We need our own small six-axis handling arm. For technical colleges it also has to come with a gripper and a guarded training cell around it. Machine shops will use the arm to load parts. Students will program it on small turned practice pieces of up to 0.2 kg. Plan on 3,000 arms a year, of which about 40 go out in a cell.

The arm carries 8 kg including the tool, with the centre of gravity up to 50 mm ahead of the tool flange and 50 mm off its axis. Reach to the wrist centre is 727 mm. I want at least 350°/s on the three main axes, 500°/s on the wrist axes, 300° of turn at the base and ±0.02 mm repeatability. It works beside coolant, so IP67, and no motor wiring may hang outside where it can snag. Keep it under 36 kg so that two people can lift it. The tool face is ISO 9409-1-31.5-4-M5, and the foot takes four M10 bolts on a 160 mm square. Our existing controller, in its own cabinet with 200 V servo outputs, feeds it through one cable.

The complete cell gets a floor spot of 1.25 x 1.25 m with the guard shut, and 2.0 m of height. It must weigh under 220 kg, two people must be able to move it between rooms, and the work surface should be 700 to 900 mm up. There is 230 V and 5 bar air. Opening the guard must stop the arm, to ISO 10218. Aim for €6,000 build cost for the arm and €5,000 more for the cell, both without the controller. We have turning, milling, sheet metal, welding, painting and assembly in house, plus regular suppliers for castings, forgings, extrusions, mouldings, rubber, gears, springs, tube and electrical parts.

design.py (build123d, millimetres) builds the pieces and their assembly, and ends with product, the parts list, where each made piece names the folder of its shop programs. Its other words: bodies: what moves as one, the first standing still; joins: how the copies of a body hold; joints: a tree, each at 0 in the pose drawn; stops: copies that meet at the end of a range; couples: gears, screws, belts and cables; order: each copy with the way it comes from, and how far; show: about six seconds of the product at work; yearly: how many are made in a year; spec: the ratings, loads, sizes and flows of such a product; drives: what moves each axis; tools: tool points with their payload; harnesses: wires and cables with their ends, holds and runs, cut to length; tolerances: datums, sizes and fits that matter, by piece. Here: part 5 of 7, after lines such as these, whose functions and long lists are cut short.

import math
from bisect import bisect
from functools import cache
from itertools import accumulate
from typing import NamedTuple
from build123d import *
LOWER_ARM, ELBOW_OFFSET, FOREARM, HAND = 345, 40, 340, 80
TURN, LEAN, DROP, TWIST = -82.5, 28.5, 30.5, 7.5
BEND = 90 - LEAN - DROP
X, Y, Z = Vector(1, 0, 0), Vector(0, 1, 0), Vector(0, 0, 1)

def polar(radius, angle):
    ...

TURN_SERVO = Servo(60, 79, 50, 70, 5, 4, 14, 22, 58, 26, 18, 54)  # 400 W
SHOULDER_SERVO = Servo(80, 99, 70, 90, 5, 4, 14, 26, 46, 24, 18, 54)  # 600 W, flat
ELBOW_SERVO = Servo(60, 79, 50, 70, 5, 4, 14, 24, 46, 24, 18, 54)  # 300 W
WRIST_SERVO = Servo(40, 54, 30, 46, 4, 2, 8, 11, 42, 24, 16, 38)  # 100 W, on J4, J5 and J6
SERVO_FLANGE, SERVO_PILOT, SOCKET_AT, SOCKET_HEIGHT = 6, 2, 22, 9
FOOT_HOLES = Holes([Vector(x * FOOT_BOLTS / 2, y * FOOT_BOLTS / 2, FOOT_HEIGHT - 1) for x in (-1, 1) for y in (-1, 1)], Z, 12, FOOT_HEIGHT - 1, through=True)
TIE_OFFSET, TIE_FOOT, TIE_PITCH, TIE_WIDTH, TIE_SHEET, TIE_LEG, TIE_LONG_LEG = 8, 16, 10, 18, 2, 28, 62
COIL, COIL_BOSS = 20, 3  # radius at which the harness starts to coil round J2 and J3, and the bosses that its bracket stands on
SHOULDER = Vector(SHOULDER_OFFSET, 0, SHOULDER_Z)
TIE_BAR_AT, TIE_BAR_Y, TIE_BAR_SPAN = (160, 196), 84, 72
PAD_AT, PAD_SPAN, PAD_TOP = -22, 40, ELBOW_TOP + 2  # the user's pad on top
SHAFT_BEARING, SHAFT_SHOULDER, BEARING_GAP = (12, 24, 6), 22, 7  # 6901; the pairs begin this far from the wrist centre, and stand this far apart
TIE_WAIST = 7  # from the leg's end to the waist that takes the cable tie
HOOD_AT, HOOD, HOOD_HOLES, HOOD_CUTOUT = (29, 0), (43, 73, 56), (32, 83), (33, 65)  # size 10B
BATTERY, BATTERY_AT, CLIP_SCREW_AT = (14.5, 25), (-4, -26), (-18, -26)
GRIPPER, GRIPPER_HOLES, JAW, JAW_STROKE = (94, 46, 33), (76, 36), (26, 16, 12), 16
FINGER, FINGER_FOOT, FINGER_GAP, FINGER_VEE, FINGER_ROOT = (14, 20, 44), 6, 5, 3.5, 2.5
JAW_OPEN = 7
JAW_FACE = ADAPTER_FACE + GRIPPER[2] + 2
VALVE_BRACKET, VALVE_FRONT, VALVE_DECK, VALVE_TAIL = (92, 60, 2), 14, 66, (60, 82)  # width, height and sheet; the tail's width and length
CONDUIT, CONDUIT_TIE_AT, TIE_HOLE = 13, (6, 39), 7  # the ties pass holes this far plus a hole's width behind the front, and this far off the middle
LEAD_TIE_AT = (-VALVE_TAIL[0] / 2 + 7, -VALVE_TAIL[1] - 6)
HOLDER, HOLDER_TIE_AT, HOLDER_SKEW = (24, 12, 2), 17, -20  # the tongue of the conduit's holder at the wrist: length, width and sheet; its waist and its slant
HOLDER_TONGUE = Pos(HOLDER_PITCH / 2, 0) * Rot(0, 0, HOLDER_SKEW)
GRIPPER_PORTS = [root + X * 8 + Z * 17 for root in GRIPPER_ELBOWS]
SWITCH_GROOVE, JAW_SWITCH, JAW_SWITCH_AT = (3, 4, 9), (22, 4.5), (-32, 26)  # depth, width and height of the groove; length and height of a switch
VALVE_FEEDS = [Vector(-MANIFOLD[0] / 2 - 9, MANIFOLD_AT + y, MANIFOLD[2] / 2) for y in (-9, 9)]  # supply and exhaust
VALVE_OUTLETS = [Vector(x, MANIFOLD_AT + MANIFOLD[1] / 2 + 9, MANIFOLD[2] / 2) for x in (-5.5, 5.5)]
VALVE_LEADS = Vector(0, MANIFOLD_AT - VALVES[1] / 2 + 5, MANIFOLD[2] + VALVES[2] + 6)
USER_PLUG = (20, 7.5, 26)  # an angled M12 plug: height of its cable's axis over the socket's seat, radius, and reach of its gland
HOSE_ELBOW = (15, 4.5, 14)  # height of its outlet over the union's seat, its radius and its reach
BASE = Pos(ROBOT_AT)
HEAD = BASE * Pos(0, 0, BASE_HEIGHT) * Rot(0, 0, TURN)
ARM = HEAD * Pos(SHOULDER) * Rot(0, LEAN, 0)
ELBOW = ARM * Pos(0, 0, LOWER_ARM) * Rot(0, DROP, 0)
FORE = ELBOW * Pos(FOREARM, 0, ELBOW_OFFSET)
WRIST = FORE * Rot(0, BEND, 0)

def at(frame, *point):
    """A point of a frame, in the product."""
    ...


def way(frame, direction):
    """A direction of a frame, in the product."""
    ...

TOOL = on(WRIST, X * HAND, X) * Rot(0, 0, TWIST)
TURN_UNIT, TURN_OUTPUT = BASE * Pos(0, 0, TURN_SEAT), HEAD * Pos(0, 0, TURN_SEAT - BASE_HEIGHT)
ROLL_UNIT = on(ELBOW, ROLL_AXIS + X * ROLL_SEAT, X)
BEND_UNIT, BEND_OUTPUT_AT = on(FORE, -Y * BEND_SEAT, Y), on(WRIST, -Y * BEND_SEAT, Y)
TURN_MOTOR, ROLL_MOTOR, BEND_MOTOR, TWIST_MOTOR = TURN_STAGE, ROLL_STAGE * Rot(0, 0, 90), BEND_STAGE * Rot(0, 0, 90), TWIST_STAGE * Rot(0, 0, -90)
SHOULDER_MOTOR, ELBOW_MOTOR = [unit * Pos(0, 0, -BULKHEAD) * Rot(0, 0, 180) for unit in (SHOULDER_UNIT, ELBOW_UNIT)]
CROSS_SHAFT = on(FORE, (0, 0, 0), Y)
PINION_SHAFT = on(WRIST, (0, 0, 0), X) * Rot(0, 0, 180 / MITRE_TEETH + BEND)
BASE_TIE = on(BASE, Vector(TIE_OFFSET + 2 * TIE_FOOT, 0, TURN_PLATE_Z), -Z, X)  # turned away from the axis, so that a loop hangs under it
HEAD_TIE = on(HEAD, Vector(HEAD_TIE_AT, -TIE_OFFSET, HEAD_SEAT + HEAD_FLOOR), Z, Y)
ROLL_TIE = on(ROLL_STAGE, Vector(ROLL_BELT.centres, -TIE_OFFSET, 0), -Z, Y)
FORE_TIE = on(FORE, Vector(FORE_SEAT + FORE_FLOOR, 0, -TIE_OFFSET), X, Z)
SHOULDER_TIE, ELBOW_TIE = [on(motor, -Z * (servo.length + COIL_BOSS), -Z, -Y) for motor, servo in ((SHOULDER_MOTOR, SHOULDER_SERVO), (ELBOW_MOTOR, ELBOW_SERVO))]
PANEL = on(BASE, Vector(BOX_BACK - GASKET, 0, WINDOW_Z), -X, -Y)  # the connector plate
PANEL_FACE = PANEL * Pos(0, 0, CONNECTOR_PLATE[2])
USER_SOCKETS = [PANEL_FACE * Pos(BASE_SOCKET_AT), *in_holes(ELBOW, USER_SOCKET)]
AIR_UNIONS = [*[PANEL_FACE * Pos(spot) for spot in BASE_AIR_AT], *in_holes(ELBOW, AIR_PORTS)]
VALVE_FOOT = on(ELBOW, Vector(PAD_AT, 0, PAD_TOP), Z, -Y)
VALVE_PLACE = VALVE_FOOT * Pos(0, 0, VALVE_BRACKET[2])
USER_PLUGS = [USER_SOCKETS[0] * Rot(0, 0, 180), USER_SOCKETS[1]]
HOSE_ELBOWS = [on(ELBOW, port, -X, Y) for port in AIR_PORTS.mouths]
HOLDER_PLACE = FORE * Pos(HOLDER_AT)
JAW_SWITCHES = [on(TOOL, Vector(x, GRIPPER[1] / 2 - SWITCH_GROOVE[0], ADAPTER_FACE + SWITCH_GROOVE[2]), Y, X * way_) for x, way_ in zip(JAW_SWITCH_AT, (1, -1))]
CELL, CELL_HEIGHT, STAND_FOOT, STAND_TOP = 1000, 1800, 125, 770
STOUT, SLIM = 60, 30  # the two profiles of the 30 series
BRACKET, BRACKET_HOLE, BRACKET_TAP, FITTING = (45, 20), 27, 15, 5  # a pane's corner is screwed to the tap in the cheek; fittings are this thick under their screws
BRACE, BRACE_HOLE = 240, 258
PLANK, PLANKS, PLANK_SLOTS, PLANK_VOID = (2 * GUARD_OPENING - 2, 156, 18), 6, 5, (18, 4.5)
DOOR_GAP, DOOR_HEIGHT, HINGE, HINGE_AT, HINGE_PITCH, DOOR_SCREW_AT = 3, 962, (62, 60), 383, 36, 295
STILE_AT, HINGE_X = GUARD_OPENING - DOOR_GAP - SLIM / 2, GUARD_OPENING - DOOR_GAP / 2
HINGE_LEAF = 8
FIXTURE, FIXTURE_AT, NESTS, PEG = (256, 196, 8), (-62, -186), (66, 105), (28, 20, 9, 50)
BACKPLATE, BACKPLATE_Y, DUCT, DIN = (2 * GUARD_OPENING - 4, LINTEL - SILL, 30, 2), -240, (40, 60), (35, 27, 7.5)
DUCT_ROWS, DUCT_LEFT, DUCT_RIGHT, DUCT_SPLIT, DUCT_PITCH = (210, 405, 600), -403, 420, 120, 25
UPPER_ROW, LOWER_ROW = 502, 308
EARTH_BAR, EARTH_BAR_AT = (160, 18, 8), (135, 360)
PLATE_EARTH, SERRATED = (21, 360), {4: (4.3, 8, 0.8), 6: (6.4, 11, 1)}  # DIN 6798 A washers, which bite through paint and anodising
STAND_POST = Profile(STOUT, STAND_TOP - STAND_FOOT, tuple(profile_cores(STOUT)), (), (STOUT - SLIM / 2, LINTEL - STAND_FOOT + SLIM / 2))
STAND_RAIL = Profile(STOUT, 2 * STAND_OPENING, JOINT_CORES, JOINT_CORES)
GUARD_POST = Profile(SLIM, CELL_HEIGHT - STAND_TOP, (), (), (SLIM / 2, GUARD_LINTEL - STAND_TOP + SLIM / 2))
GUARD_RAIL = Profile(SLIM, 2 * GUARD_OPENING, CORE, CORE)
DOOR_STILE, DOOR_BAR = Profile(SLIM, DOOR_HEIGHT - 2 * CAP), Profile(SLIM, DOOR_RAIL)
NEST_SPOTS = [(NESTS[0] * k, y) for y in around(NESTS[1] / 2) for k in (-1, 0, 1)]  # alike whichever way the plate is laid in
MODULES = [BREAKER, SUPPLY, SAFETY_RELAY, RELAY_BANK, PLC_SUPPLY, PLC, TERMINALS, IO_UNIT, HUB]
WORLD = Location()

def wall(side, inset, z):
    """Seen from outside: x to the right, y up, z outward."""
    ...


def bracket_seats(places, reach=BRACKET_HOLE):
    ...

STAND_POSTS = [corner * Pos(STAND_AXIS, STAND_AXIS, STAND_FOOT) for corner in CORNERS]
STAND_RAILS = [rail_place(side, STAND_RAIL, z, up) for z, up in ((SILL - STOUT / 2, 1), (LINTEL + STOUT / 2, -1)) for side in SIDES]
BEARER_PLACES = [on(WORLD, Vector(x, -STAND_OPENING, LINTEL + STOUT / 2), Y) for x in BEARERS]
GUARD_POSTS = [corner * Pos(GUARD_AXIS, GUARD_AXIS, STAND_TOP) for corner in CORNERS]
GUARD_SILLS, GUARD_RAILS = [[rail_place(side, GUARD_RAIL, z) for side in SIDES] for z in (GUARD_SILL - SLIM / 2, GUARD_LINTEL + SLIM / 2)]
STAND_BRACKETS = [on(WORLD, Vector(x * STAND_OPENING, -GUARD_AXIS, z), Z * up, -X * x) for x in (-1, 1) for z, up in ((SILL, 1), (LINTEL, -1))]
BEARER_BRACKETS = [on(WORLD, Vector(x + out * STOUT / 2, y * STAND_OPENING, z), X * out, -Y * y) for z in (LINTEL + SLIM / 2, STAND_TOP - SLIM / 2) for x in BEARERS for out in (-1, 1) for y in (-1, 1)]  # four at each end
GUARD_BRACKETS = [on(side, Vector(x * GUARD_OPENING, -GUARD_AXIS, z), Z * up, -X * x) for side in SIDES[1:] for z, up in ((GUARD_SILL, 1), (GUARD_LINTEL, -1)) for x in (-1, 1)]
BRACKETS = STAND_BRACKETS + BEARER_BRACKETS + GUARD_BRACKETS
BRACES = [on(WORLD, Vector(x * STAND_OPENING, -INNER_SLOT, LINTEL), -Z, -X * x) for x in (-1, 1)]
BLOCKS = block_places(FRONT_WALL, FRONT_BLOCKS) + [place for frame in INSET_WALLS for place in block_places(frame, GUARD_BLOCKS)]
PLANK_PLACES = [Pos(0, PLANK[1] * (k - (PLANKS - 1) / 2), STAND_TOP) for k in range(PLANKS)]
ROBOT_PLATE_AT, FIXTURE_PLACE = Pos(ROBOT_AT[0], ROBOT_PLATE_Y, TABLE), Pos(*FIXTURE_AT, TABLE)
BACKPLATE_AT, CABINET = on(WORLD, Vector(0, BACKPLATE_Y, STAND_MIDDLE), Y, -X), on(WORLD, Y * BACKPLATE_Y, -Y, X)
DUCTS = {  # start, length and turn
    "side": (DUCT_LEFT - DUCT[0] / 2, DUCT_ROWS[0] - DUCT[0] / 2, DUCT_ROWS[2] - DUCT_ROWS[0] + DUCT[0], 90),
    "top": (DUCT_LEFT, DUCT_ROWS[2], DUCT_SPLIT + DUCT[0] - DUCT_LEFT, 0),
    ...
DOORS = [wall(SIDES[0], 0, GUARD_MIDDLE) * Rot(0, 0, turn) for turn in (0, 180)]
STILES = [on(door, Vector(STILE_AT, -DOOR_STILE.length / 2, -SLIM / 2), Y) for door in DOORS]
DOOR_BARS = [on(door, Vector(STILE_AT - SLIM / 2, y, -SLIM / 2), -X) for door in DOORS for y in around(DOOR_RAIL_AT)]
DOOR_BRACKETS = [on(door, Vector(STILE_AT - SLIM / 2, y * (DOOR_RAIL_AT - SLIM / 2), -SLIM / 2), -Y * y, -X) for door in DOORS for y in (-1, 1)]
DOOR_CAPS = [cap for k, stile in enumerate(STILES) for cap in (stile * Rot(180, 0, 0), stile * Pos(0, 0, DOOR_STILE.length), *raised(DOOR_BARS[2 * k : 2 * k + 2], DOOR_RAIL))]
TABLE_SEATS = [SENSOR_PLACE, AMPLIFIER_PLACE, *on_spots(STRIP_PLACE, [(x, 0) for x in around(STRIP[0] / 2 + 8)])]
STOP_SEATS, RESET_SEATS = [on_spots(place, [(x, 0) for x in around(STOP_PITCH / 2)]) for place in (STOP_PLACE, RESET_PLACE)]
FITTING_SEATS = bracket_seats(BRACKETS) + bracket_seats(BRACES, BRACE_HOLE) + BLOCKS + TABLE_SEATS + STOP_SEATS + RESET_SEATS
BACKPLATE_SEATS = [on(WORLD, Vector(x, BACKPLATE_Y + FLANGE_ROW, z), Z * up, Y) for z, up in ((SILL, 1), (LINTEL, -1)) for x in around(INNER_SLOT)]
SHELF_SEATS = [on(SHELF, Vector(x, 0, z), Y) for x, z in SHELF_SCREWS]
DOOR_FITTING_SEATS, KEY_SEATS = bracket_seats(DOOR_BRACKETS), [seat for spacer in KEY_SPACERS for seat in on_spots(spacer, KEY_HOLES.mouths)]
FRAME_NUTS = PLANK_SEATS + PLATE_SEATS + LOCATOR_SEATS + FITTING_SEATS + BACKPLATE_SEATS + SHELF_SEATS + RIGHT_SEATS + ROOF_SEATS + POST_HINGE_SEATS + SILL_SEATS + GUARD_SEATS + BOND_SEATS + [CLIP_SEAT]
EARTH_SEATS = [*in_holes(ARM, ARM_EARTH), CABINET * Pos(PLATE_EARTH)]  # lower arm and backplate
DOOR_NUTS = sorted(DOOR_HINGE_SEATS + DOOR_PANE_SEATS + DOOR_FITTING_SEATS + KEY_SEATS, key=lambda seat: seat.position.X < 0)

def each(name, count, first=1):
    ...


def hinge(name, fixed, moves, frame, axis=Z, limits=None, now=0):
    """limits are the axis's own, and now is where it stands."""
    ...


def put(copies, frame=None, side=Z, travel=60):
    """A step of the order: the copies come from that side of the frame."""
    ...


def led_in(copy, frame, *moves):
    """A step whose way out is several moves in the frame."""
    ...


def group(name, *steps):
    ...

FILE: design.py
ARM_JOINTS = [
    hinge("J1 turn", "frame", "head", HEAD, Z, (-170, 170), TURN),
    hinge("J2 shoulder", "head", "lower arm", ARM, Y, (-65, 145), LEAN),
    hinge("J3 elbow", "lower arm", "elbow", ELBOW, -Y, (-70, 115), -DROP),  # the bare arm goes on to 190; the valves on the elbow would meet the lower arm, so the controller stops it here, past the stretched arm
    hinge("J4 roll", "elbow", "forearm", ROLL_UNIT, Z, (-190, 190)),
    hinge("J5 bend", "forearm", "wrist", WRIST, Y, (-135, 135), BEND),
    hinge("J6 twist", "wrist", "flange", TOOL, Z, (-360, 360), TWIST),
    hinge("J1 input", "frame", "J1 input", TURN_UNIT),
    hinge("J1 rotor", "frame", "J1 rotor", TURN_MOTOR),
    hinge("J2 rotor", "head", "J2 rotor", SHOULDER_MOTOR, -Z),
    hinge("J3 rotor", "elbow", "J3 rotor", ELBOW_MOTOR),
    hinge("J4 input", "elbow", "J4 input", ROLL_UNIT),
    hinge("J4 rotor", "elbow", "J4 rotor", ROLL_MOTOR),
    hinge("J5 input", "forearm", "J5 input", BEND_UNIT),
    hinge("J5 rotor", "forearm", "J5 rotor", BEND_MOTOR, -Z),
    hinge("J6 pinion", "wrist", "J6 pinion", PINION_SHAFT * Pos(0, 0, SHAFT_SHOULDER)),
    hinge("J6 cross shaft", "wrist", "J6 cross shaft", CROSS_SHAFT * Pos(0, 0, SHAFT_SHOULDER)),
    hinge("J6 rotor", "forearm", "J6 rotor", TWIST_MOTOR),
    {"name": "grip", "type": "slide", "on": "flange", "moves": "left jaw", "at": at(TOOL, 0, 0, JAW_FACE), "axis": way(TOOL, X), "range": [-JAW_OPEN, JAW_STROKE - JAW_OPEN]},
    {"name": "second jaw", "type": "slide", "on": "flange", "moves": "right jaw", "at": at(TOOL, 0, 0, JAW_FACE), "axis": way(TOOL, -X), "range": [-JAW_OPEN, JAW_STROKE - JAW_OPEN]},
]
COUPLES = [
    *[{"follows": follows, "drive": drive, "ratio": -ratio, "between": [f"{drive[:2]} wave generator-1", f"{drive[:2]} flexspline-1"], "unit": True} for follows, drive, ratio in [("J1 input", "J1 turn", 50), ("J2 rotor", "J2 shoulder", 100), ("J3 rotor", "J3 elbow", 80), ("J4 input", "J4 roll", 50), ("J5 input", "J5 bend", 80), ("J6 pinion", "J6 twist", 50)]],
    {"follows": "J1 rotor", "drive": "J1 input", "between": ["J1 motor pulley-1", "J1 pulley-1"], "belt": "J1 belt-1"},
    {"follows": "J4 rotor", "drive": "J4 input", "between": ["J4 motor pulley-1", "J4 pulley-1"], "belt": "J4 belt-1"},
    {"follows": "J5 rotor", "drive": "J5 input", "between": ["Wrist pulley-1", "Wrist pulley-3"], "belt": "J5 belt-1"},
    {"follows": "J6 cross shaft", "drive": "J6 pinion", "ratio": -1, "between": ["Mitre gear-1", "Mitre gear-2"]},
    {"follows": "J6 rotor", "drive": "J6 cross shaft", "between": ["Wrist pulley-2", "Wrist pulley-4"], "belt": "J6 belt-1"},  # this motor also turns once with each turn of J5
    {"follows": "second jaw", "drive": "grip", "ratio": 1, "between": ["Gripper jaw-2", "Gripper jaw-1"], "unit": True},
]
DRIVES = [
    {"joint": "J1 turn", "by": ["J1 motor stator-1", "J1 motor rotor-1"], "rated": 76, "peak": 216, "speed": 455, "brake": True},
    {"joint": "J2 shoulder", "by": ["J2 motor stator-1", "J2 motor rotor-1"], "rated": 137, "peak": 233, "speed": 385, "brake": True},
    {"joint": "J3 elbow", "by": ["J3 motor stator-1", "J3 motor rotor-1"], "rated": 57, "peak": 96, "speed": 520, "brake": True},
    {"joint": "J4 roll", "by": ["Wrist motor stator-1", "Wrist motor rotor-1"], "rated": 18, "peak": 44, "speed": 550, "brake": True},
    {"joint": "J5 bend", "by": ["Wrist motor stator-2", "Wrist motor rotor-2"], "rated": 19, "peak": 29, "speed": 550, "brake": True},
    {"joint": "J6 twist", "by": ["Wrist motor stator-3", "Wrist motor rotor-3"], "rated": 11, "peak": 23, "speed": 1000, "brake": True, "with": "J5 bend"},
    {"joint": "grip", "by": ["Gripper body-1", "Gripper jaw-1"], "rated": 90, "peak": 108, "speed": 100},
]
ARM_JOINS = [
    *[[a, b, "press"] for a, b in [("J1 guide tube-1", "Turning head-1"), ("J4 guide tube-1", "Forearm-1"), ("J1 lip seal-1", "Base-1"), ("J4 lip seal-1", "Forearm-1"), ("Flange dowel-1", "Tool flange-1"), ("Adapter dowel-1", "Gripper adapter-1")]],
    *[[dowel, "Lower arm cable half-1", "press"] for dowel in each("Web dowel", 2)],
    *[[f"{axis} bearing inner ring-1", "Lower arm cable half-1", "press"] for axis in ("J2", "J3")],
    *[[pin, "Forearm-1", "press"] for pin in each("Tension pin", 2)],
    ["J5 bearing inner ring-1", "Bearing carrier-1", "press"],
    *[[f"Shaft bearing inner ring-{k}", f"Mitre shaft-{(k + 1) // 2}", "press"] for k in range(1, 5)],
    *[[f"Motor key-{k}", f"J{k + 1} motor rotor-1", "press"] for k in (1, 2)],
    *[[dowel, "Wrist body-1", "press"] for dowel in each("J5 dowel", 2)],
    *[[dowel, "Robot plate-1", "press"] for dowel in ("Base dowel-1", "Base diamond pin-1")],
    *[[f"Finger dowel-{k}", f"Finger-{(k + 1) // 2}", "press"] for k in range(1, 5)],
    ["Tolerance ring-1", "Base-1", "press"],
    ["Stop ring-1", "Tolerance ring-1", "press"],
    ["Encoder battery-1", "Battery clip-1", "clamp"],
    *[[f"User plug-{k}", f"User socket-{k}", "press"] for k in (1, 2)],
    *[[f"Hose elbow-{k}", f"Air union-{k + 2}", "press"] for k in (1, 2)],
    ["Robot plug-1", "Robot socket-1", "snap"],  # held by its locking lever
]

STEM_CASTOR = "swivel castor 75 x 25 with M12 stem, 90 kg"
CORNER_BRACKET = "die-cast corner bracket 45 x 45 x 20 for slot 8, with M5 panel threads in its cheeks"
SLOT_NUT = "serrated T-slot nut with spring clip for 30 series profile, slot 8, M6, conductive through anodising"
DOOR_HINGE = "die-cast hinge 62 x 60 for 30 series profile"
STOP_STATION = "emergency stop station 70 x 70, 40 mm head, 2 NC, 24 V 3 A"
RESET_STATION = "push button station 70 x 30, blue button, 1 NO, 24 V 1 A"
MODULE_NAMES = ["Breaker", "Power supply", "Safety relay", "Relay bank", "PLC supply", "PLC module", "Terminal row", "IO unit", "Network switch"]
MODULE_COPIES = [(copy, module, x) for name, module in zip(MODULE_NAMES, MODULES) for copy, x in zip(each(name, len(module.places)), module.places)]


def nuts_of(place, low, high, seats=FRAME_NUTS, name="Slot nut"):
    """The slot nuts that lie within this box of a profile's frame."""
    spots = [(place.inverse() * seat * Pos(0, 0, -4)).position for seat in seats]
    return [f"{name}-{k}" for k, spot in enumerate(spots, 1) if all(a < v < b for a, v, b in zip(low, spot, high))]


def nuts_in(place, profile, **more):
    half = profile.size / 2
    return nuts_of(place, (-half, -half, 0), (half, half, profile.length), **more)


def plank_nuts(place):
    return nuts_of(place, (-PLANK[0] / 2, -PLANK[1] / 2, 0), (PLANK[0] / 2, PLANK[1] / 2, PLANK[2]))


def nuts_slid(place, profile, **more):
    nuts = nuts_in(place, profile, **more)
    return [put(nuts, place, Z, profile.length)] if nuts else []


def driven_in(name, places, chosen, travel=15, *onward):
    """The chosen copies, one by one, each along its own axis; onward is the rest of the way out."""
    return [led_in(f"{name}-{k}", WORLD, Vector(way(places[k - 1], Z * travel)), *onward) for k in chosen]


def fittings_screwed(seats, *moves):
    return driven_in("Fitting screw", FITTING_SEATS, [k for k, seat in enumerate(FITTING_SEATS, 1) if any((seat.position - s.position).length < 0.1 for s in seats)], *moves)


def screwed(name, frame, side, count, first=1):
    """Screws that bear on plastics; they are tightened to 1.5 N m only."""
    return put(each(f"{name} screw", count, first), frame, side, 25)


def brackets_fitted(places, out):
    first = BRACKETS.index(places[0]) + 1
    return [*[led_in(f"Corner bracket-{k}", WORLD, Vector(way(place, (X + Z) * 10)), out) for k, place in enumerate(places, first)], *fittings_screwed(bracket_seats(places), BRACKET[0], out)]


def rail_group(name, k, place, profile, screw=None):
    count = len(profile.foot)
    ends = [put(each(screw, count, (2 * k - 2 + end) * count + 1), place, side, 25) for end, side in enumerate((-Z, Z))] if screw else []
    return group(f"{name} {k}".lower(), put(f"{name}-{k}"), *nuts_slid(place, profile), *ends)


def door_group(k):
    door, both, nuts = DOORS[k - 1], (2 * k - 1, 2 * k), {"seats": DOOR_NUTS, "name": "Door nut"}
    steps = [put(f"Door stile-{k}"), *nuts_slid(STILES[k - 1], DOOR_STILE, **nuts)]
    for n in both:
        steps += [put(f"Door rail-{n}", DOOR_BARS[n - 1], Z, 10), *nuts_slid(DOOR_BARS[n - 1], DOOR_BAR, **nuts), put(f"Door bracket-{n}", DOOR_BRACKETS[n - 1], X + Z, 15)]
    steps += [put([f"Door magnet-{k}", f"Door magnet-{k + 2}"], WORLD, Y, 15), *driven_in("Door screw", DOOR_FITTING_SEATS, range(4 * k - 3, 4 * k + 1), BRACKET[0], Y * 60)]
    steps += [put(f"Key spacer-{k}", WORLD, -Z, 10), put(f"Switch key-{k}", WORLD, -Z, 10), put(each("Key screw", 2, both[0]), WORLD, -Z, 25)]
    steps += [*driven_in("End cap", GUARD_POSTS + DOOR_CAPS, range(4 * k + 1, 4 * k + 5)), put(f"Door pane-{k}", door, Z, 10), put(each("Door pane screw", 6, 6 * k - 5), door, Z, 25)]
    return group(f"door {k}", *steps, put(f"Handle-{k}", door, Z, 10), screwed("Handle", door, -Z, 2, both[0]))


PLANK_COPIES = [*each("Table plank", PLANKS - 1), "Cable plank-1"]
CELL_ORDER = [
    *[group(f"leg {k}", put(f"Stand post-{k}"), put(f"Corner plate-{k}", WORLD, -Z, 10), put(each("Corner plate screw", 4, 4 * k - 3), WORLD, -Z, 35), put(f"Levelling foot-{k}", WORLD, -Z, 30), put([f"Castor fork-{k}", f"Castor wheel-{k}"], WORLD, -Z, 20)) for k in range(1, 5)],
    *[rail_group("Stand rail", k, place, STAND_RAIL, "Stand joint screw" if k < 9 else None) for k, place in enumerate(STAND_RAILS + BEARER_PLACES, 1)],
    *[rail_group("Guard sill", k, place, GUARD_RAIL, "Sill joint screw") for k, place in enumerate(GUARD_SILLS, 1)],
    *[rail_group("Guard rail", k, place, GUARD_RAIL, "Guard joint screw") for k, place in enumerate(GUARD_RAILS, 1)],
    *[group(f"plank {k}", put(copy), *[put(nuts, WORLD, X, PLANK[0]) for nuts in [plank_nuts(place)] if nuts]) for k, (copy, place) in enumerate(zip(PLANK_COPIES, PLANK_PLACES), 1)],
    door_group(1),
    door_group(2),
    group(
        "control panel",
        put("Backplate-1"), put(["Upper rail-1", "PLC rail-1", "Lower rail-1", "Earth bar-1"], CABINET, Z, 15), put(each("Rail screw", 6) + each("Earth bar screw", 2), CABINET, Z, 20),
        put("Earth washer-2", CABINET, Z, 10), put("Earth screw-2", CABINET, Z, 15), put("Gland plate-1", WORLD, -Z, 10), put(each("Gland plate screw", 2), WORLD, -Z, 15), put(each("Cable gland", 2), WORLD, -Z, 15), put(each("Gland nut", 2), WORLD, Z, 10),
        put([copy for copy, *_ in MODULE_COPIES], CABINET, Z, 15), put("Side duct-1", CABINET, Z, 70), put(["Top duct-1", *each("Long duct", 2)], CABINET, Z, 70), put("Short duct-1", CABINET, Z, 70),
    ),
    put("@leg 1"),
    *[put(f"@leg {k}", WORLD, Z, 20) for k in (2, 3, 4)],
    *[put(f"@stand rail {k}", WORLD, Z, STAND_POST.length) for k in range(1, 5)],
    *[step for post in STAND_POSTS for step in nuts_slid(post, STAND_POST)],
    put(each("Stand panel", 3), WORLD, Z, STAND_POST.length), put("@control panel", WORLD, Z, STAND_POST.length),
    *[put(f"@stand rail {k}", WORLD, Z, STOUT + 10) for k in range(5, 11)],
    *[step for k in range(3, 7) for step in driven_in("Shelf screw", SHELF_SEATS + BACKPLATE_SEATS, [k], 15, Vector(60 * (-1) ** (k + 1), 50), Z * STAND_TOP)],
    put("Bond washer-2", WORLD, X, 5), put("Bond screw-2", WORLD, X, 15), put("Cable clip-1", WORLD, -Y, 10), put("Cable clip screw-1", WORLD, -Y, 15),
    *brackets_fitted(STAND_BRACKETS, -Y * 100), *brackets_fitted(BEARER_BRACKETS[:8], Z * 100), *brackets_fitted(BEARER_BRACKETS[8:], Z * 100),
    put(each("Brace", 2), WORLD, -Y, 60), *fittings_screwed(bracket_seats(BRACES, BRACE_HOLE), 15, -Y * 100),
    *[put(f"@plank {k}", WORLD, Z, 25) for k in range(1, PLANKS + 1)], put(each("Plank screw", 24), WORLD, Z, 30), put("Cable bush-1", WORLD, Z, 25),
    put("Robot plate-1", WORLD, Z, 10), put(each("Robot plate screw", 8), WORLD, Z, 35), put(["Base dowel-1", "Base diamond pin-1"], WORLD, Z, 25),
    put("Bond washer-1", WORLD, Z, 5), put("Bond screw-1", WORLD, Z, 15),
]
BOLT_ORDER = [led_in(f"Base {what}-{k}", WORLD, Z * travel, Vector(m.X, m.Y) * 9) for what, travel in (("washer", 10), ("bolt", 40)) for k, m in enumerate(FOOT_HOLES.mouths, 1)]
GUARD_ORDER = [
    put(each("Locator", 4), WORLD, Z, 10), screwed("Locator", WORLD, Z, 8), put("Fixture plate-1", WORLD, Z, 20), put([*each("Steel peg", 2), "Copper peg-1"], WORLD, Z, 15),
    put(["Peg sensor-1", "Sensor amplifier-1", "Table terminals-1"], WORLD, Z, 50), *fittings_screwed(TABLE_SEATS, 35),
    *[put(f"@guard sill {k}", WORLD, Z, 25) for k in range(1, 5)], put(each("Guard washer", 8), WORLD, Z, 15), put(each("Guard bolt", 8), WORLD, Z, 45), put(each("Guard post", 4), WORLD, Z, SLIM + 10),
    *[step for post in GUARD_POSTS for step in nuts_slid(post, GUARD_POST)], *[put(f"@guard rail {k}", WORLD, Z, SLIM + 10) for k in range(1, 5)],
    put(each("End cap", 4), WORLD, Z, 15), *[step for k, out in enumerate((X, Y, -X)) for step in brackets_fitted(GUARD_BRACKETS[4 * k : 4 * k + 4], out * 60)],
    *driven_in("Panel block", BLOCKS, range(1, len(BLOCKS) + 1), 10), *fittings_screwed(BLOCKS, 40),
    put("Sill stop-1", WORLD, Z, 10), put(each("Sill stop screw", 2), WORLD, Z, 15), put("Bond washer-3", WORLD, Z, 5), put("Bond screw-3", WORLD, Z, 15),
    put("Switch shelf-1", WORLD, Y, 10), put(each("Shelf screw", 2), WORLD, Y, 15), put(each("Door switch", 2), WORLD, -Z, 10), put(each("Switch screw", 4), WORLD, -Z, 40),
    put("Right pane-1", WORLD, X, 10), screwed("Pane", WORLD, X, 12), put("Display-1", WORLD, X, 45), screwed("Display", WORLD, -X, 4),
    put(["Stop box-1", "Stop button-1"], WORLD, X, 10), put(["Reset box-1", "Reset button-1"], WORLD, X, 10), *fittings_screwed(STOP_SEATS + RESET_SEATS, 70),
    put("Roof-1", WORLD, Z, 10), screwed("Roof", WORLD, Z, 4),
    put("Inset pane-1", WORLD, Y, 10), screwed("Block", WORLD, Y, 12, 9), put("Inset pane-2", WORLD, -X, 10), screwed("Block", WORLD, -X, 12, 21),
    put("Front pane-1", WORLD, -Y, 10), screwed("Block", WORLD, -Y, 8),
    put("@door 1", WORLD, -Y, 40), put("@door 2", WORLD, -Y, 40),
    *[put([f"Fixed leaf-{k}", f"Door leaf-{k}"], WORLD, -Y, 10) for k in range(1, 5)], put(each("Hinge screw", 16), WORLD, -Y, 15),
]
DOOR_JOINTS = [{**hinge(name, "frame", name, door * Pos(HINGE_X, HINGE_AT, HINGE_LEAF), Y, (0, 180)), "holds_by": [magnet, "Switch shelf-1"]} for name, door, magnet in zip(("right door", "left door"), DOORS, each("Door magnet", 2))]
DOOR_STOPS = [
    *[{"joint": name, "at": 0, "between": [rail, "Switch shelf-1"]} for name, rail in (("right door", "Door rail-2"), ("left door", "Door rail-3"))],
    *[{"joint": name, "at": 180, "between": [f"Door leaf-{k}", f"Fixed leaf-{k}"]} for name, k in (("right door", 1), ("left door", 3))],
]
SLOTTED = [("Stand post", STAND_POSTS, STAND_POST), ("Stand rail", STAND_RAILS + BEARER_PLACES, STAND_RAIL), ("Guard post", GUARD_POSTS, GUARD_POST), ("Guard sill", GUARD_SILLS, GUARD_RAIL), ("Guard rail", GUARD_RAILS, GUARD_RAIL)]
DOOR_SLOTTED = [("Door stile", STILES, DOOR_STILE), ("Door rail", DOOR_BARS, DOOR_BAR)]
CELL_JOINS = [
    *[[nut, f"{name}-{k}", "clamp"] for name, places, profile in SLOTTED for k, place in enumerate(places, 1) for nut in nuts_in(place, profile)],  # by their spring clips
    *[[nut, f"{name}-{k}", "clamp"] for name, places, profile in DOOR_SLOTTED for k, place in enumerate(places, 1) for nut in nuts_in(place, profile, seats=DOOR_NUTS, name="Door nut")],
    *[[nut, copy, "clamp"] for copy, place in zip(PLANK_COPIES, PLANK_PLACES) for nut in plank_nuts(place)],
    *[[cap, bar, "press"] for cap, bar in zip(each("End cap", 12), [*each("Guard post", 4), *[bar for k in (1, 2) for bar in (f"Door stile-{k}", f"Door stile-{k}", *each("Door rail", 2, 2 * k - 1))]])],
    *[[f"Door magnet-{k}", f"Door rail-{rail}", "glue"] for k, rail in enumerate((2, 3, 1, 4), 1)],
    ["Cable bush-1", "Cable plank-1", "snap"],
    *[[duct, "Backplate-1", "glue"] for duct in ("Side duct-1", "Top duct-1", "Short duct-1", *each("Long duct", 2))],
    *[[copy, "Lower rail-1" if module.row == LOWER_ROW else "Upper rail-1" if x < DUCT_SPLIT else "PLC rail-1", "snap"] for copy, module, x in MODULE_COPIES],
    *[[copy, "Table plank-2", "rests"] for copy in ("Fixture plate-1", *each("Steel peg", 2), "Copper peg-1")],
]


def over(nest, rise, grip):
    """The moves that hang the gripper plumb over a nest of the fixture, this far above where it takes a peg."""
    spot = (FIXTURE_PLACE * Pos(*nest, PEG[3] - PEG_BITE + JAW_FACE + FINGER[2] + HAND + rise)).position - HEAD.position
    out, up, upper = math.hypot(spot.X, spot.Y) - SHOULDER.X, spot.Z - SHOULDER.Z, math.hypot(FOREARM, ELBOW_OFFSET)
    span = math.hypot(out, up)
    corner = lambda a, b, facing_: math.degrees(math.acos((a * a + b * b - facing_ * facing_) / (2 * a * b)))
    turn = math.degrees(math.atan2(spot.Y, spot.X)) - TURN
    lean = math.degrees(math.atan2(out, up)) - corner(LOWER_ARM, span, upper) - LEAN
    drop = math.degrees(math.atan2(FOREARM, -ELBOW_OFFSET)) - corner(LOWER_ARM, upper, span) - DROP
    axes = {"J1 turn": turn, "J2 shoulder": lean, "J3 elbow": -drop, "J4 roll": 0, "J5 bend": -lean - drop, "J6 twist": turn, "grip": grip - JAW_OPEN}
    return {name: round(value, 2) for name, value in axes.items()}


PEG_BITE, PEG_LIFT = 22, 70
ON_PEG = PEG[2] / math.sqrt(2) - FINGER_GAP / 2 - FINGER_VEE + 0.05  # the stroke at which the vees close on a stem
SHOW = [
    {"move": {"J1 turn": 30, "J2 shoulder": -20, "J3 elbow": 15, "J4 roll": 60, "J5 bend": 30, "J6 twist": 90}, "seconds": 1.3},
    {"move": over(NEST_SPOTS[3], PEG_LIFT, ON_PEG), "seconds": 1.5},
    {"move": over(NEST_SPOTS[3], 0, ON_PEG), "seconds": 0.6},
    {"move": {"grip": JAW_STROKE - JAW_OPEN}, "seconds": 0.3},
    {"move": over(NEST_SPOTS[3], PEG_LIFT, JAW_STROKE), "seconds": 0.5},
    {"move": over(NEST_SPOTS[2], PEG_LIFT, JAW_STROKE), "seconds": 0.8},
    {"move": over(NEST_SPOTS[2], 0, JAW_STROKE), "seconds": 0.6},
    {"move": {"grip": round(ON_PEG - JAW_OPEN, 2)}, "seconds": 0.4},
]

# ================================================================== wiring
# The controller stands in a cabinet of its own, and reaches the arm through the robot socket:
#   200 V three-phase from six amplifiers: J1 2.8 A, J2 4.5 A, J3 2.3 A, J4 to J6 0.9 A each, three times that for peaks
#   24 V from six brake outputs, 0.25 to 0.45 A each; 5 V 0.1 A and one twisted, screened data pair for each encoder
# 3.6 V from the cell in the base keeps the encoders' turn counts, through the battery board.
# The arm's two air lines bring 5 bar to the valves on the elbow, and take their exhaust back to the base. Its four user wires bring the valve
# 24 V from the cell's relay bank, and take back the signal of the jaw switches, which is off while the jaws hold a peg.
# The robot socket's own earth contact bonds the base, each motor's earth wire the link that carries it, and a wire of its own the lower arm.
# The arm's wires are fine-stranded for torsion, and lie loose and greased in a braid where they cross a joint: in a hanging loop under J1, in a coil round J2 and J3, and straight through J4.
# Base, arm and wrist each have a harness that is finished and tested on the bench; their plug pairs lie behind the bottom plate and the elbow cover, and the motors' plugs pass the guide tubes one by one.
# The belts of J1 and J4 are changed over these plugs; a capacitor in each encoder keeps its turn count for an hour while it is off the battery.
# The stop button and both door switches lie in the safety relay's two channels, whose contacts take the power from the amplifiers and the valve; the valve keeps its place.
# The relay pulls in again only on the reset button, whose loop also passes the mirror contacts of the controller's contactors.
# The PLC reads the sensors and drives the relay bank through the two IO units, and talks to controller and display by Ethernet.
MOTORS = [  # axis, copy, place, size, phase wire, phase and brake amps
    ("J1", "J1 motor {}-1", TURN_MOTOR, TURN_SERVO, 22, 2.8, 0.3),
    ("J2", "J2 motor {}-1", SHOULDER_MOTOR, SHOULDER_SERVO, 20, 4.5, 0.45),
    ("J3", "J3 motor {}-1", ELBOW_MOTOR, ELBOW_SERVO, 22, 2.3, 0.3),
    *[(f"J{k + 3}", f"Wrist motor {{}}-{k}", place, WRIST_SERVO, 24, 0.9, 0.25) for k, place in enumerate((ROLL_MOTOR, BEND_MOTOR, TWIST_MOTOR), 1)],
]
MOTOR_PINS = 11  # of the robot socket, for each motor


def end(copy, by, frame, point, out, row=None, **more):
    return {"on": copy, "by": by, "at": at(frame, *point), "out": way(frame, out), **({"row": way(frame, row)} if row else {}), **more}


def tie(copy, frame, point, along=Z):
    return {"tie": copy, "at": at(frame, *point), "along": way(frame, along)}


def breakout(frame, point, along):
    return {"at": at(frame, *point), "along": way(frame, along)}


def via(frame, *points):
    return [at(frame, *point) for point in points]


def hose(start, finish):
    return {"kind": "black PU air hose", "d": 4, "from": start, "to": finish}


def pair(name, by, body, frame, point, out, row, near, far):
    """The two halves of an inline plug pair; out is the way to the far harness."""
    half = lambda other, side: {"by": by, "at": at(frame, *point), "out": way(frame, out * side), "row": way(frame, row), "body": body, "mates": f"{other}.{name}"}
    return {near: (name, half(far, -1)), far: (name, half(near, 1))}


PAIRS = [  # no two are alike
    pair("lower power", "Micro-Fit 2x7", "frame", BASE, (8, -64, 38), X, Y, "Base", "Arm"),
    pair("upper power", "Micro-Fit 2x9", "frame", BASE, (8, -64, 54), X, Y, "Base", "Arm"),
    pair("lower signal", "DF11 2x9", "frame", BASE, (8, -64, 70), X, Y, "Base", "Arm"),
    pair("upper signal", "DF11 2x11", "frame", BASE, (8, -64, 86), X, Y, "Base", "Arm"),
    pair("wrist power", "Micro-Fit 2x6", "elbow", ELBOW, (-62, -6, 62), -Y, X, "Arm", "Wrist"),
    pair("wrist signal", "DF11 2x7", "elbow", ELBOW, (-60, -6, 75), -Y, X, "Arm", "Wrist"),
    pair("user", "DF11 2x2", "elbow", ELBOW, (-60, 6, 10), -Y, X, "Arm", "User lead"),
    pair("switches", "JST PH 2", "flange", TOOL, (24, 36, 44), -X, Y, "Tool", "Jaw switches"),
]


def pair_ends(harness):
    return dict(halves[harness] for halves in PAIRS if harness in halves)


def motor_ends(*numbers):
    keyed = "by the length of its lead and a numbered sleeve"
    return {
        f"{axis} {what}": plug
        for axis, copy, place, servo, *_ in (MOTORS[k] for k in numbers)
        for what, plug in (
            ("power", end(copy.format("stator"), "Micro-Fit 2x3", place, (servo.side / 2 + SOCKET_HEIGHT / 2, 0, -SOCKET_AT), -Z, Y, keyed=keyed, amps=8.5)),
            ("encoder", end(copy.format("encoder"), "JST GH 7", place, (servo.cap / 2 + 2, 0, servo.encoder / 2 - servo.length), X, Y, keyed=keyed)),
        )
    }


def pins(name, first, count):
    return [(name, str(first + n)) for n in range(count)]


# A motor's thirteen ways, in the order U, V, W, PE, BRAKE+, BRAKE-, 5V, 0V, D+, D-, VBAT, GND, SCREEN
def at_socket(k):
    return pins("socket", MOTOR_PINS * k + 1, 10) + pins("battery", k + 1, 1) + pins("battery", k + 7, 1) + pins("socket", MOTOR_PINS * (k + 1), 1)


def at_pair(name, place):
    return pins(f"{name} power", 6 * place + 1, 6) + pins(f"{name} signal", 7 * place + 1, 7)


def at_motor(k):
    return pins(f"{MOTORS[k][0]} power", 1, 6) + pins(f"{MOTORS[k][0]} encoder", 1, 7)


def motor_lines(*stretches, whole=False):
    """The wires and the screened cable of each (motor, its ways at one end, its ways at the other); the screen holds the data pair, or the whole encoder line."""
    wires, cables = [], []
    screened, kind, across = (range(6, 13), "6x0.05 twisted pairs", 2.3) if whole else ((8, 9, 12), "2x0.05 twisted pair", 1.6)
    for k, starts, stops in stretches:
        axis, *_, gauge, amps, brake = MOTORS[k]
        power = [("U", gauge, "red", amps), ("V", gauge, "white", amps), ("W", gauge, "blue", amps), ("PE", gauge, "green-yellow", 0), ("BRAKE+", 26, "yellow", brake), ("BRAKE-", 26, "black", brake)]
        signal = [("5V", 28, "red", 0.1), ("0V", 28, "black", 0.1), ("D+", None, "violet", 0.02), ("D-", None, "grey", 0.02), ("VBAT", 28, "orange", 0.001), ("GND", 28, "brown", 0.001), ("SCREEN", None, "bare", 0)]
        ways = [(net if net in ("VBAT", "GND") else f"{axis}_{net}", a, b, *rest) for (net, *rest), a, b in zip(power + signal, starts, stops)]
        wires += [[net, ".".join(a), ".".join(b), f"AWG{size} PTFE flex {colour}", load] for n, (net, a, b, size, colour, load) in enumerate(ways) if n not in screened]
        cores_ = [[net, a[1], b[1], colour, load] for n, (net, a, b, _, colour, load) in enumerate(ways) if n in screened]
        cables.append({"kind": f"{kind}, screened PTFE robot cable", "d": across, "from": starts[-1][0], "to": stops[-1][0], "cores": cores_})
    return wires, cables


def user_wires(starts, stops):
    return [[f"USER{k}", ".".join(a), ".".join(b), f"AWG26 PTFE flex {colour}", 0.1] for k, (a, b, colour) in enumerate(zip(starts, stops, ("white", "brown", "green", "blue")), 1)]


def coil(start, sweep, side, widest):
    """Points of the turn in which the harness climbs from J2's axis bracket through the spigot into the lower arm's cheek."""
    steps = round(sweep / 45)
    turns = [(k / steps, polar(COIL + (widest - COIL) * (k / steps) ** 3, start - sweep * k / steps)) for k in range(1, steps + 1)]
    return via(ARM, *[(u, side + (COIL_TOP - side) * share, v) for share, (u, v) in turns])


TIE_AT, LONG_TIE_AT = [(TIE_OFFSET, 0, leg - TIE_WAIST) for leg in (TIE_LEG, TIE_LONG_LEG)]
SLIM_TIE, AXIS_TIE_AT = 3.5, (COIL, 0, TIE_SHEET + 6)
BUNDLE_Y, COIL_TOP = TIE_BAR_Y + TIE_SHEET + 6, 96
SHOULDER_COIL = coil(90 + LEAN, 270 + LEAN, (ARM.inverse() * SHOULDER_TIE * Pos(AXIS_TIE_AT)).position.Y, 36)
ELBOW_COIL = via(ARM, *[(u, y, LOWER_ARM + v) for u, y, v in ((-20, COIL_TOP, -50), (-12, 92, -17), (8, 74, -18), (21, 57, -3))])  # half a turn, which winds up as the forearm rises
IN_BASE = {1: at_pair("lower", 0), 2: at_pair("lower", 1), 3: at_pair("upper", 0), 4: at_pair("upper", 1), 5: at_pair("upper", 2)}  # by motor
IN_ELBOW = {4: at_pair("wrist", 0), 5: at_pair("wrist", 1)}
EARTH_WAY, EARTH_WIRE, USER_WAYS = "lower power.13", "AWG20 PTFE flex green-yellow", pins("lower signal", 15, 4)
BASE_WIRES, BASE_CABLES = motor_lines((0, at_socket(0), at_motor(0)), *[(k, at_socket(k), ways) for k, ways in IN_BASE.items()])
ARM_WIRES, ARM_CABLES = motor_lines(*[(k, ways, IN_ELBOW.get(k) or at_motor(k)) for k, ways in IN_BASE.items()], whole=True)
WRIST_WIRES, WRIST_CABLES = motor_lines(*[(k, ways, at_motor(k)) for k, ways in IN_ELBOW.items()])
BASE_HARNESS = {
    "name": "Base",
    "after": "Battery clip screw-1",
    "ends": {
        "socket": end("Robot plug-1", "heavy-duty", PANEL_FACE, (HOOD_AT[0] + 8, HOOD_AT[1], -4), -Z, Y, drawn="Robot socket-1", amps=10),
        "battery": {"board": "Battery board-1", "ref": "J3", "out": way(PANEL, -Z)},
        "user in": end("User socket-1", "solder", USER_SOCKETS[0], (0, 0, -10), -Z, X, pitch=1.8),
        **{name: {**plug, "after": "@connector plate"} for name, plug in {**motor_ends(0), **pair_ends("Base")}.items()},  # plugged from below
    },
    "holds": {"mains side": breakout(BASE, (-58, -42, 62), X), "plate": breakout(BASE, (-94, -14, 94), -Y)},
    "runs": [
        ["socket", 53, *via(BASE, (-90, -41, 70)), "mains side"],
        ["battery", 32, *via(BASE, (-92, 4, 90)), "plate"],
        ["user in", 60, *via(BASE, (-94, 30, 103), (-94, 10, 101)), "plate"],
        ["plate", 70, *via(BASE, (-92, -32, 92), (-80, -42, 76)), "mains side"],
        ["mains side", 85, *via(BASE, (-32, -38, 58), (-21, -18, 56), (-23, -2, 66)), "J1 power"],
        ["mains side", 100, *via(BASE, (-36, -40, 44), (-18, -26, 22), (-12, -8, 19)), "J1 encoder"],
        *[["mains side", length, *via(BASE, (-38, -48, (62 + z) / 2), (-16, -62, z)), name] for name, length, z in (("lower power", 72, 38), ("upper power", 66, 54), ("lower signal", 70, 70), ("upper signal", 76, 86))],
    ],
    "wires": [*BASE_WIRES, ["ARM_PE", f"socket.{MOTOR_PINS * len(MOTORS) + 1}", EARTH_WAY, EARTH_WIRE, 0], *user_wires(pins("user in", 1, 4), USER_WAYS)],
    "cables": BASE_CABLES,
}
ARM_HARNESS = {
    "name": "Arm",
    "after": "Web screw-6",

    "ends": {
        **pair_ends("Arm"),
        **{f"air {k}": end(f"Air union-{k}", "fitting", place, (0, 0, -10), -Z) for k, place in enumerate(AIR_UNIONS, 1)},
        **motor_ends(1, 2, 3),
        "arm earth": end("Earth washer-1", "ring M4", EARTH_SEATS[0], (0, 0, SERRATED[4][2]), -X, Z),
    },
    "holds": {
        "plugs": breakout(BASE, (52, -44, 104), Z),
        "user side": breakout(BASE, (-58, 42, 62), X),
        "wall": {"by": "tape", "on": "Base-1", **breakout(BASE, (22, 77, 88), X)},  # a stick-on tie mount
        "base": tie("Tie bracket-1", BASE_TIE, TIE_AT),
        "head": tie("Long tie bracket-1", HEAD_TIE, LONG_TIE_AT),
        "neck": breakout(HEAD, (-25, 6, 104), Z + Y / 2),
        "shoulder": tie("Axis bracket-1", SHOULDER_TIE, AXIS_TIE_AT, Y),
        **{name: tie(f"Tie bar-{k}", ARM, (0, BUNDLE_Y, z)) for k, (name, z) in enumerate(zip(("low bar", "high bar"), TIE_BAR_AT), 1)},
        "elbow": tie("Axis bracket-2", ELBOW_TIE, AXIS_TIE_AT, Y),
        "casing": breakout(ELBOW, (-33, 36, 23), X / 2 + Y),
    },
    "runs": [
        *[[name, length, *via(BASE, (30, -62, z), (48, -50, (z + 104) / 2)), "plugs"] for name, length, z in (("lower power", 92, 38), ("upper power", 78, 54), ("lower signal", 68, 70), ("upper signal", 56, 86))],
        ["plugs", 92, *via(BASE, (52, -38, 122), (50, -22, 130), (48, -5, 122)), "base"],
        ["air 1", 46, *via(BASE, (-84, 39, 68)), "user side"],
        ["air 2", 49, *via(BASE, (-84, 39, 49)), "user side"],
        ["user side", 98, "wall", 140, *via(BASE, (44, 62, 98), (50, 44, 118), (50, 22, 130), (48, 5, 122)), "base"],
        {"via": ["base", 350, *via(BASE, (48, 0, 50), (41, 0, 33), (24, 0, 26), (7, 0, 33), (0, 0, 50), (0, 0, 150), (0, 0, 215)), "head"], "cover": "braid"},
        ["head", 29, "neck"],
        ["neck", 60, *via(HEAD, (-20, 14, 124), (-6, 8, 131)), "J2 power"],
        ["neck", 62, *via(HEAD, (-24, 22, 122), (-14, 36, 129)), "J2 encoder"],
        ["neck", 108, *via(HEAD, (-18, 24, 130), (-2, 46, 146), (18, 57, 150)), "shoulder"],
        {"via": ["shoulder", 310, *SHOULDER_COIL, *via(ARM, (-30, COIL_TOP, 60), (-6, BUNDLE_Y, 125)), "low bar", 36, "high bar", 220, *via(ARM, (-6, BUNDLE_Y, 230)), *ELBOW_COIL, "elbow"], "cover": "braid"},
        ["high bar", 75, *via(ARM, (10, 96, 212), (18, 94, 196), (16, 90, 180)), "arm earth"],
        ["elbow", 42, *via(ELBOW, (-20, 51, 21)), "casing"],
        ["casing", 62, *via(ELBOW, (-40, 20, 20), (-38, 6, 6)), "J3 power"],
        ["casing", 66, *via(ELBOW, (-41, 20, 18), (-44, 18, 4), (-43, 30, 0)), "J3 encoder"],
        ["casing", 100, *via(ELBOW, (-38, 24, 36), (-28, 28, 60), (-12, 26, 75)), "J4 power"],
        ["casing", 80, *via(ELBOW, (-40, 22, 36), (-40, 30, 56), (-40, 35, 70)), "J4 encoder"],
        ["casing", 55, *via(ELBOW, (-44, 24, 20), (-56, 24, 12)), "user"],
        ["casing", 48, *via(ELBOW, (-42, 22, 26), (-56, 16, 30)), "air 3"],
        ["casing", 60, *via(ELBOW, (-41, 22, 33), (-54, 16, 48)), "air 4"],
        ["casing", 76, *via(ELBOW, (-42, 24, 34), (-56, 26, 56), (-62, 16, 62)), "wrist power"],
        ["casing", 90, *via(ELBOW, (-42, 24, 36), (-56, 26, 62), (-60, 16, 74)), "wrist signal"],
    ],
    "wires": [*ARM_WIRES, ["ARM_PE", EARTH_WAY, "arm earth.1", EARTH_WIRE, 0], *user_wires(USER_WAYS, pins("user", 1, 4))],
    "cables": [*ARM_CABLES, hose("air 1", "air 3"), hose("air 2", "air 4")],
}
WRIST_HARNESS = {
    "name": "Wrist",
    "after": "Web screw-6",
    "ends": {**pair_ends("Wrist"), **motor_ends(4, 5)},
    "holds": {
        "roll": tie("Long tie bracket-2", ROLL_TIE, (SLIM_TIE, 0, TIE_LONG_LEG - TIE_WAIST)),
        "forearm": tie("Tie bracket-2", FORE_TIE, (SLIM_TIE, 0, TIE_LEG - TIE_WAIST)),
        "wrist": breakout(FORE, (-182, 0, 22), X + Z),
    },
    "runs": [
        ["wrist power", 72, *via(ELBOW, (-62, -24, 56), (-58, -22, 44), (-44, -7, 40)), "roll"],
        ["wrist signal", 92, *via(ELBOW, (-60, -24, 70), (-60, -28, 52), (-52, -14, 41)), "roll"],
        {"via": ["roll", 158, *via(ELBOW, (70, 0, ELBOW_OFFSET)), "forearm"], "cover": "braid"},
        ["forearm", 42, "wrist"],
        ["wrist", 50, *via(FORE, (-168, -4, 30), (-155, 0, 26)), "J6 power"],
        ["wrist", 55, *via(FORE, (-170, -20, 33), (-156, -30, 33)), "J6 encoder"],
        ["wrist", 100, *via(FORE, (-160, -10, 34), (-125, 2, 32), (-110, -2, 26)), "J5 power"],
        ["wrist", 95, *via(FORE, (-165, 8, 35), (-130, 22, 35), (-113, 30, 33)), "J5 encoder"],
    ],
    "wires": WRIST_WIRES,
    "cables": WRIST_CABLES,
}
USER_LEAD = {
    "name": "User lead",
    "after": "@elbow cover",
    "ends": {**pair_ends("User lead"), "user out": end("User socket-2", "solder", USER_SOCKETS[1], (0, 0, -10), -Z, X, pitch=1.8)},
    "runs": [["user", 24, "user out"]],
    "wires": user_wires(pins("user", 1, 4), pins("user out", 1, 4)),
}
BATTERY_LEAD = {
    "name": "Battery lead",
    "after": "Battery clip screw-1",
    "ends": {"cell": end("Encoder battery-1", "lead", PANEL, (BATTERY_AT[0], BATTERY_AT[1] + BATTERY[1] / 2, -BATTERY[0] / 2 - 1), Y, X), "board": {"board": "Battery board-1", "ref": "J1", "out": way(PANEL, -Z)}},
    "runs": [["cell", 55, *via(PANEL, (-8, 0, -15), (-12, 22, -19)), "board"]],
    "wires": [["CELL_A", "cell.1", "board.1", "AWG26 red", 0.001], ["GND", "cell.2", "board.2", "AWG26 black", 0.001]],
}
USER_NETS = [("GRIP", "white"), ("RELEASE", "brown"), ("0V", "blue"), ("JAWS", "black")]
ARCH_TIE = (PAD_AT + VALVE_FRONT - CONDUIT_TIE_AT[0] - TIE_HOLE, VALVE_BRACKET[0] / 2 + 3, PAD_TOP + VALVE_BRACKET[1] + CONDUIT / 2 + 1)
TOOL_HARNESS = {
    "name": "Tool",
    "after": "Finger screw-4",
    "ends": {
        "plug": end("User socket-2", "M12 4", USER_PLUGS[1], (USER_PLUG[2], 0, USER_PLUG[0]), X, drawn="User plug-2"),
        "solenoids": end("Valve block-1", "lead", VALVE_PLACE, VALVE_LEADS, Z, X, pitch=3),
        **{f"union {k}": end(f"Hose elbow-{k}", "fitting", place, (HOSE_ELBOW[2], 0, HOSE_ELBOW[0]), X) for k, place in enumerate(HOSE_ELBOWS, 1)},
        **{name: end("Valve block-1", "fitting", VALVE_PLACE, port, -X) for name, port in zip(("supply", "exhaust"), VALVE_FEEDS)},
        **{f"outlet {k}": end("Valve block-1", "fitting", VALVE_PLACE, port, Y) for k, port in enumerate(VALVE_OUTLETS, 1)},
        **{f"jaw {k}": end("Gripper body-1", "fitting", TOOL, port, Z) for k, port in enumerate(GRIPPER_PORTS, 1)},
        **pair_ends("Tool"),
    },
    "holds": {
        "tail": tie("Valve bracket-1", VALVE_FOOT, (-VALVE_TAIL[0] / 2 - 2.5, LEAD_TIE_AT[1], 1), Y),
        "leads": breakout(ELBOW, (-124, 32, 146), Z),
        "side": breakout(ELBOW, (-72, 51, 76), Z),
        "window": breakout(ELBOW, (-20, 0, 130), X),
        **{name: tie("Valve bracket-1", ELBOW, (ARCH_TIE[0], side * ARCH_TIE[1], ARCH_TIE[2]), X + Y * lean) for name, side, lean in (("right", 1, 0), ("left", -1, 0.1))},
        "wrist": tie("Conduit holder-1", HOLDER_PLACE * HOLDER_TONGUE, (HOLDER_TIE_AT, 0, HOLDER[2] + CONDUIT / 2 + 0.5), X),
        "mouth": breakout(TOOL, (56, 14, 62), Z),
    },
    "runs": [
        {"via": ["plug", 92, *via(ELBOW, (-98, 30, 20), (-84, 48, 42)), "side", 74, *via(ELBOW, (-84, 40, 102)), "tail", 50, *via(ELBOW, (-126, 33, 118)), "leads"], "cover": "sleeve"},
        ["union 1", 65, *via(ELBOW, (-88, 46, 36), (-76, 51, 56)), "side"],
        ["union 2", 49, *via(ELBOW, (-88, 44, 53), (-76, 50, 62)), "side"],
        ["side", 125, *via(ELBOW, (-76, 60, 104), (-90, 76, 128), (-94, 60, 132)), "supply"],
        ["side", 80, *via(ELBOW, (-70, 58, 104), (-70, 56, 120)), "exhaust"],
        ["leads", 62, *via(ELBOW, (-123, 22, 174), (-122, 6, 178)), "solenoids"],
        ["leads", 138, *via(ELBOW, (-110, 30, 162), (-80, 28, 152), (-50, 24, 144)), "window"],
        *[[f"outlet {k}", 33, "window"] for k in (1, 2)],
        {"via": ["window", 140, *via(ELBOW, (10, 4, 132), (34, 24, 148), (20, 50, 166)), "right"], "cover": "ties"},
        {"via": ["right", 225, *via(ELBOW, (-70, 46, 176), (-100, 0, 184), (-70, -46, 176)), "left"], "cover": "conduit 10"},
        {"via": ["left", 640, *via(ELBOW, (39, -39, 165), (134, 25, 160), (220, 95, 150), (300, 150, 135), (355, 125, 120), (368, 45, 112)), "wrist"], "cover": "conduit 10"},
        {"via": ["wrist", 460, *via(TOOL, (-65, 90, -5), (-50, 105, 55), (-5, 80, 100), (45, 35, 100)), "mouth"], "cover": "conduit 10"},
        *[["mouth", length, f"jaw {k}"] for k, length in ((1, 37), (2, 24))],
        ["mouth", 45, "switches"],
    ],
    "wires": [[net, f"plug.{k}", f"solenoids.{k}", f"AWG26 flex {colour}", 0.02] for k, (net, colour) in enumerate(USER_NETS[:3], 1)],
    "cables": [
        *[hose(f"outlet {k}", f"jaw {k}") for k in (1, 2)],
        hose("union 2", "supply"),
        hose("union 1", "exhaust"),
        {"kind": "2x0.14 robot cable", "d": 2.8, "from": "plug", "to": "switches", "cores": [[net, str(pin + 2), str(pin), colour, 0.01] for pin, (net, colour) in enumerate(USER_NETS[2:], 1)]},
    ],
}
SWITCH_LEADS = {
    "name": "Jaw switches",
    "after": "Finger screw-4",
    "ends": {**pair_ends("Jaw switches"), **{f"switch {k}": end(f"Jaw switch-{k}", "lead", place, (JAW_SWITCH[0] / 2, 0, JAW_SWITCH[1] - 0.6), X, Y, pitch=1.2) for k, place in enumerate(JAW_SWITCHES, 1)}},
    "runs": [["switches", length, f"switch {k}"] for k, length in ((1, 54), (2, 42))],
    "wires": [[net, f"switches.{pin}", f"switch {k}.{pin}", f"AWG28 flex {colour}", 0.01] for k in (1, 2) for pin, (net, colour) in enumerate(USER_NETS[2:], 1)],
}
HARNESSES = [BASE_HARNESS, ARM_HARNESS, WRIST_HARNESS, USER_LEAD, BATTERY_LEAD, TOOL_HARNESS, SWITCH_LEADS]


def polyline(*points):
    return round(sum(math.dist(a, b) for a, b in zip(points, points[1:])))


def taped(copy, point, along):
    return {"by": "tape", "on": copy, "at": list(point), "along": list(along)}


def slot_near(duct, x):
    start, _, length, _ = DUCTS[duct]
    first = start + length / 2 - DUCT_PITCH * (int(length // DUCT_PITCH) - 1) / 2
    return first + DUCT_PITCH * round((x - first) / DUCT_PITCH)


class Drop(NamedTuple):
    """Neighbouring terminals of a device that are wired together, into the duct above (side 1) or below."""

    copy: str
    side: int
    first: int
    nets: str

    @property
    def place(self):
        _, module, x = next(row for row in MODULE_COPIES if row[0] == self.copy)
        return module, Vector(x, module.row, 0) + module.terminal(self.first + (len(self.nets.split()) - 1) / 2, self.side)

    @property
    def duct(self):
        return ("bottom", "middle", "top")[(self.place[0].row == UPPER_ROW) + (self.side > 0)]

    @property
    def slot(self):
        return Vector(slot_near(self.duct, self.place[1].X), DUCTS[self.duct][1], DUCT[1] / 2)

    def end(self):
        module, mouth = self.place
        return end(self.copy, "ferrule", CABINET, mouth, Y * self.side, X, pitch=module.width / module.ways)

    def run(self, name, to):
        wall = self.slot - Y * self.side * DUCT[0] / 2
        return [name, DROP_SLACK + polyline(self.place[1], wall, self.slot), *via(CABINET, wall), to]


def ducted(drops, extra=()):
    """The breakouts in the ducts, the runs between them, and the drops."""
    spots = sorted({(drop.duct, drop.slot.X) for drop in drops.values()} | set(extra))
    holds = {f"{duct} {x:g}": breakout(CABINET, (x, DUCTS[duct][1], DUCT[1] / 2), X) for duct, x in spots}
    spine = [{"via": [f"{duct} {a:g}", b - a, f"{duct} {b:g}"], "in": DUCT_COPIES[duct], "cover": "ties"} for (duct, a), (other, b) in zip(spots, spots[1:]) if duct == other]
    return holds, spine + [drop.run(name, f"{drop.duct} {drop.slot.X:g}") for name, drop in drops.items()]


def chained(drops, size):
    """Each net goes from one of its terminals to the next, but each earth terminal has its own wire to the bar."""
    nets = {}
    for name, drop in drops.items():
        for pin, net in enumerate(drop.nets.split(), 1):
            nets.setdefault(net, []).append(f"{name}.{pin}")
    earths = [["PE", pin, f"earth.{k}", *size("PE")] for k, pin in enumerate([*nets.pop("PE"), "plate.1"], 1)]
    return earths + [[net, a, b, *size(net)] for net, row in nets.items() for a, b in zip(row, row[1:])]


def panel_wire(net):
    return {"L": ("1.5 mm2 black", 2), "N": ("1.5 mm2 white", 2), "P": ("1.5 mm2 green-yellow", 0), "+": ("AWG22 blue", 1.2), "0": ("AWG22 blue", 1.2)}.get(net[0], ("AWG22 blue", 0.1))


DROP_SLACK, DUCT_COPIES = -3, {"top": "Top duct-1", "middle": "Long duct-1", "bottom": "Long duct-2"}
PANEL_DROPS = {
    "mains": Drop("Terminal row-1", 1, 2, "L N PE"),
    "main in": Drop("Breaker-1", 1, 0, "L N"),
    "main out": Drop("Breaker-1", -1, 0, "L1 N1"),
    "supplies in": Drop("Breaker-2", 1, 0, "L1 N1"),
    "supplies out": Drop("Breaker-2", -1, 0, "L2 N2"),
    "PLC in": Drop("Breaker-3", 1, 0, "L1 N1"),
    "PLC out": Drop("Breaker-3", -1, 0, "L3 N3"),
    "safe mains": Drop("Power supply-1", -1, 0, "L2 N2 PE"),
    "work mains": Drop("Power supply-2", -1, 0, "L2 N2 PE"),
    "PLC mains": Drop("PLC supply-1", -1, 0, "L3 N3 PE"),
    "safe supply": Drop("Power supply-1", 1, 0, "+24V_SAFE 0V_SAFE"),
    "work supply": Drop("Power supply-2", 1, 0, "+24V 0V"),
    "coils": Drop("Relay bank-1", 1, 2, "Y0 Y1 0V"),
    "channels": Drop("Safety relay-1", 1, 0, "+24V_SAFE 0V_SAFE CH1 CH1_BACK CH2 CH2_BACK RESET RESET_BACK"),
    "contacts": Drop("Safety relay-1", -1, 1, "EXESP1 EXESP1_BACK EXESP2 EXESP2_BACK +24V +24V_VALVE"),
    "to controller": Drop("Terminal row-1", 1, 11, "EXESP1 EXESP1_BACK EXESP2 EXESP2_BACK MIRROR RESET_BACK"),
    "to guard": Drop("Terminal row-1", 1, 19, "CH1 CH1_BACK CH2 CH2_BACK RESET MIRROR"),
    "to frame": Drop("Terminal row-1", 1, 26, "PE PE PE"),
    "to valves": Drop("Terminal row-1", 1, 38, "GRIP RELEASE 0V JAWS"),
    "to sensors": Drop("Terminal row-1", 1, 30, "+24V 0V SEAT BEAM"),
    "relays": Drop("Relay bank-1", -1, 2, "GRIP RELEASE +24V_VALVE"),
    "inputs": Drop("IO unit-1", 1, 0, "+24V 0V SEAT BEAM JAWS X0 X1 X2"),
    "outputs": Drop("IO unit-2", 1, 1, "+24V 0V Y0 Y1 Q0 Q1"),
    "PLC inputs": Drop("PLC module-3", -1, 0, "X0 X1 X2 0V"),
    "PLC outputs": Drop("PLC module-4", -1, 0, "Q0 Q1 +24V 0V"),
    "switch": Drop("Network switch-1", 1, 0, "+24V 0V"),
}
CROSSING = [(duct, slot_near(duct, DUCTS["short"][0])) for duct in ("top", "middle")]
PLATE_SLOT = slot_near("middle", PLATE_EARTH[0] - DUCT_PITCH)
PANEL_HOLDS, PANEL_RUNS = ducted(PANEL_DROPS, [*CROSSING, ("middle", PLATE_SLOT)])
PANEL_HARNESS = {
    "name": "Panel",
    "after": "Short duct-1",
    "ends": {
        **{name: drop.end() for name, drop in PANEL_DROPS.items()},
        "earth": end("Earth bar-1", "ferrule", CABINET, (CROSSING[1][1], EARTH_BAR_AT[1], EARTH_BAR[2]), Z, X, pitch=6),
        "plate": end("Earth washer-2", "ring M4", EARTH_SEATS[1], (0, 0, SERRATED[4][2]), -X, Z),
    },
    "holds": PANEL_HOLDS,
    "runs": [
        *PANEL_RUNS,
        {"via": [f"top {CROSSING[0][1]:g}", DUCT_ROWS[2] - DUCT_ROWS[1] + 5, f"middle {CROSSING[1][1]:g}"], "in": "Short duct-1"},
        ["earth", 56, *via(CABINET, (CROSSING[1][1], DUCT_ROWS[1] - DUCT[0] / 2, DUCT[1] / 2)), f"middle {CROSSING[1][1]:g}"],
        ["plate", 70, *via(CABINET, (PLATE_SLOT, DUCT_ROWS[1] - DUCT[0] / 2, DUCT[1] / 2)), f"middle {PLATE_SLOT:g}"],
    ],
    "wires": chained(PANEL_DROPS, panel_wire),
}

FIELD_DROPS = {name: PANEL_DROPS[f"to {name}"]._replace(side=-1) for name in ("guard", "frame", "sensors", "valves")}
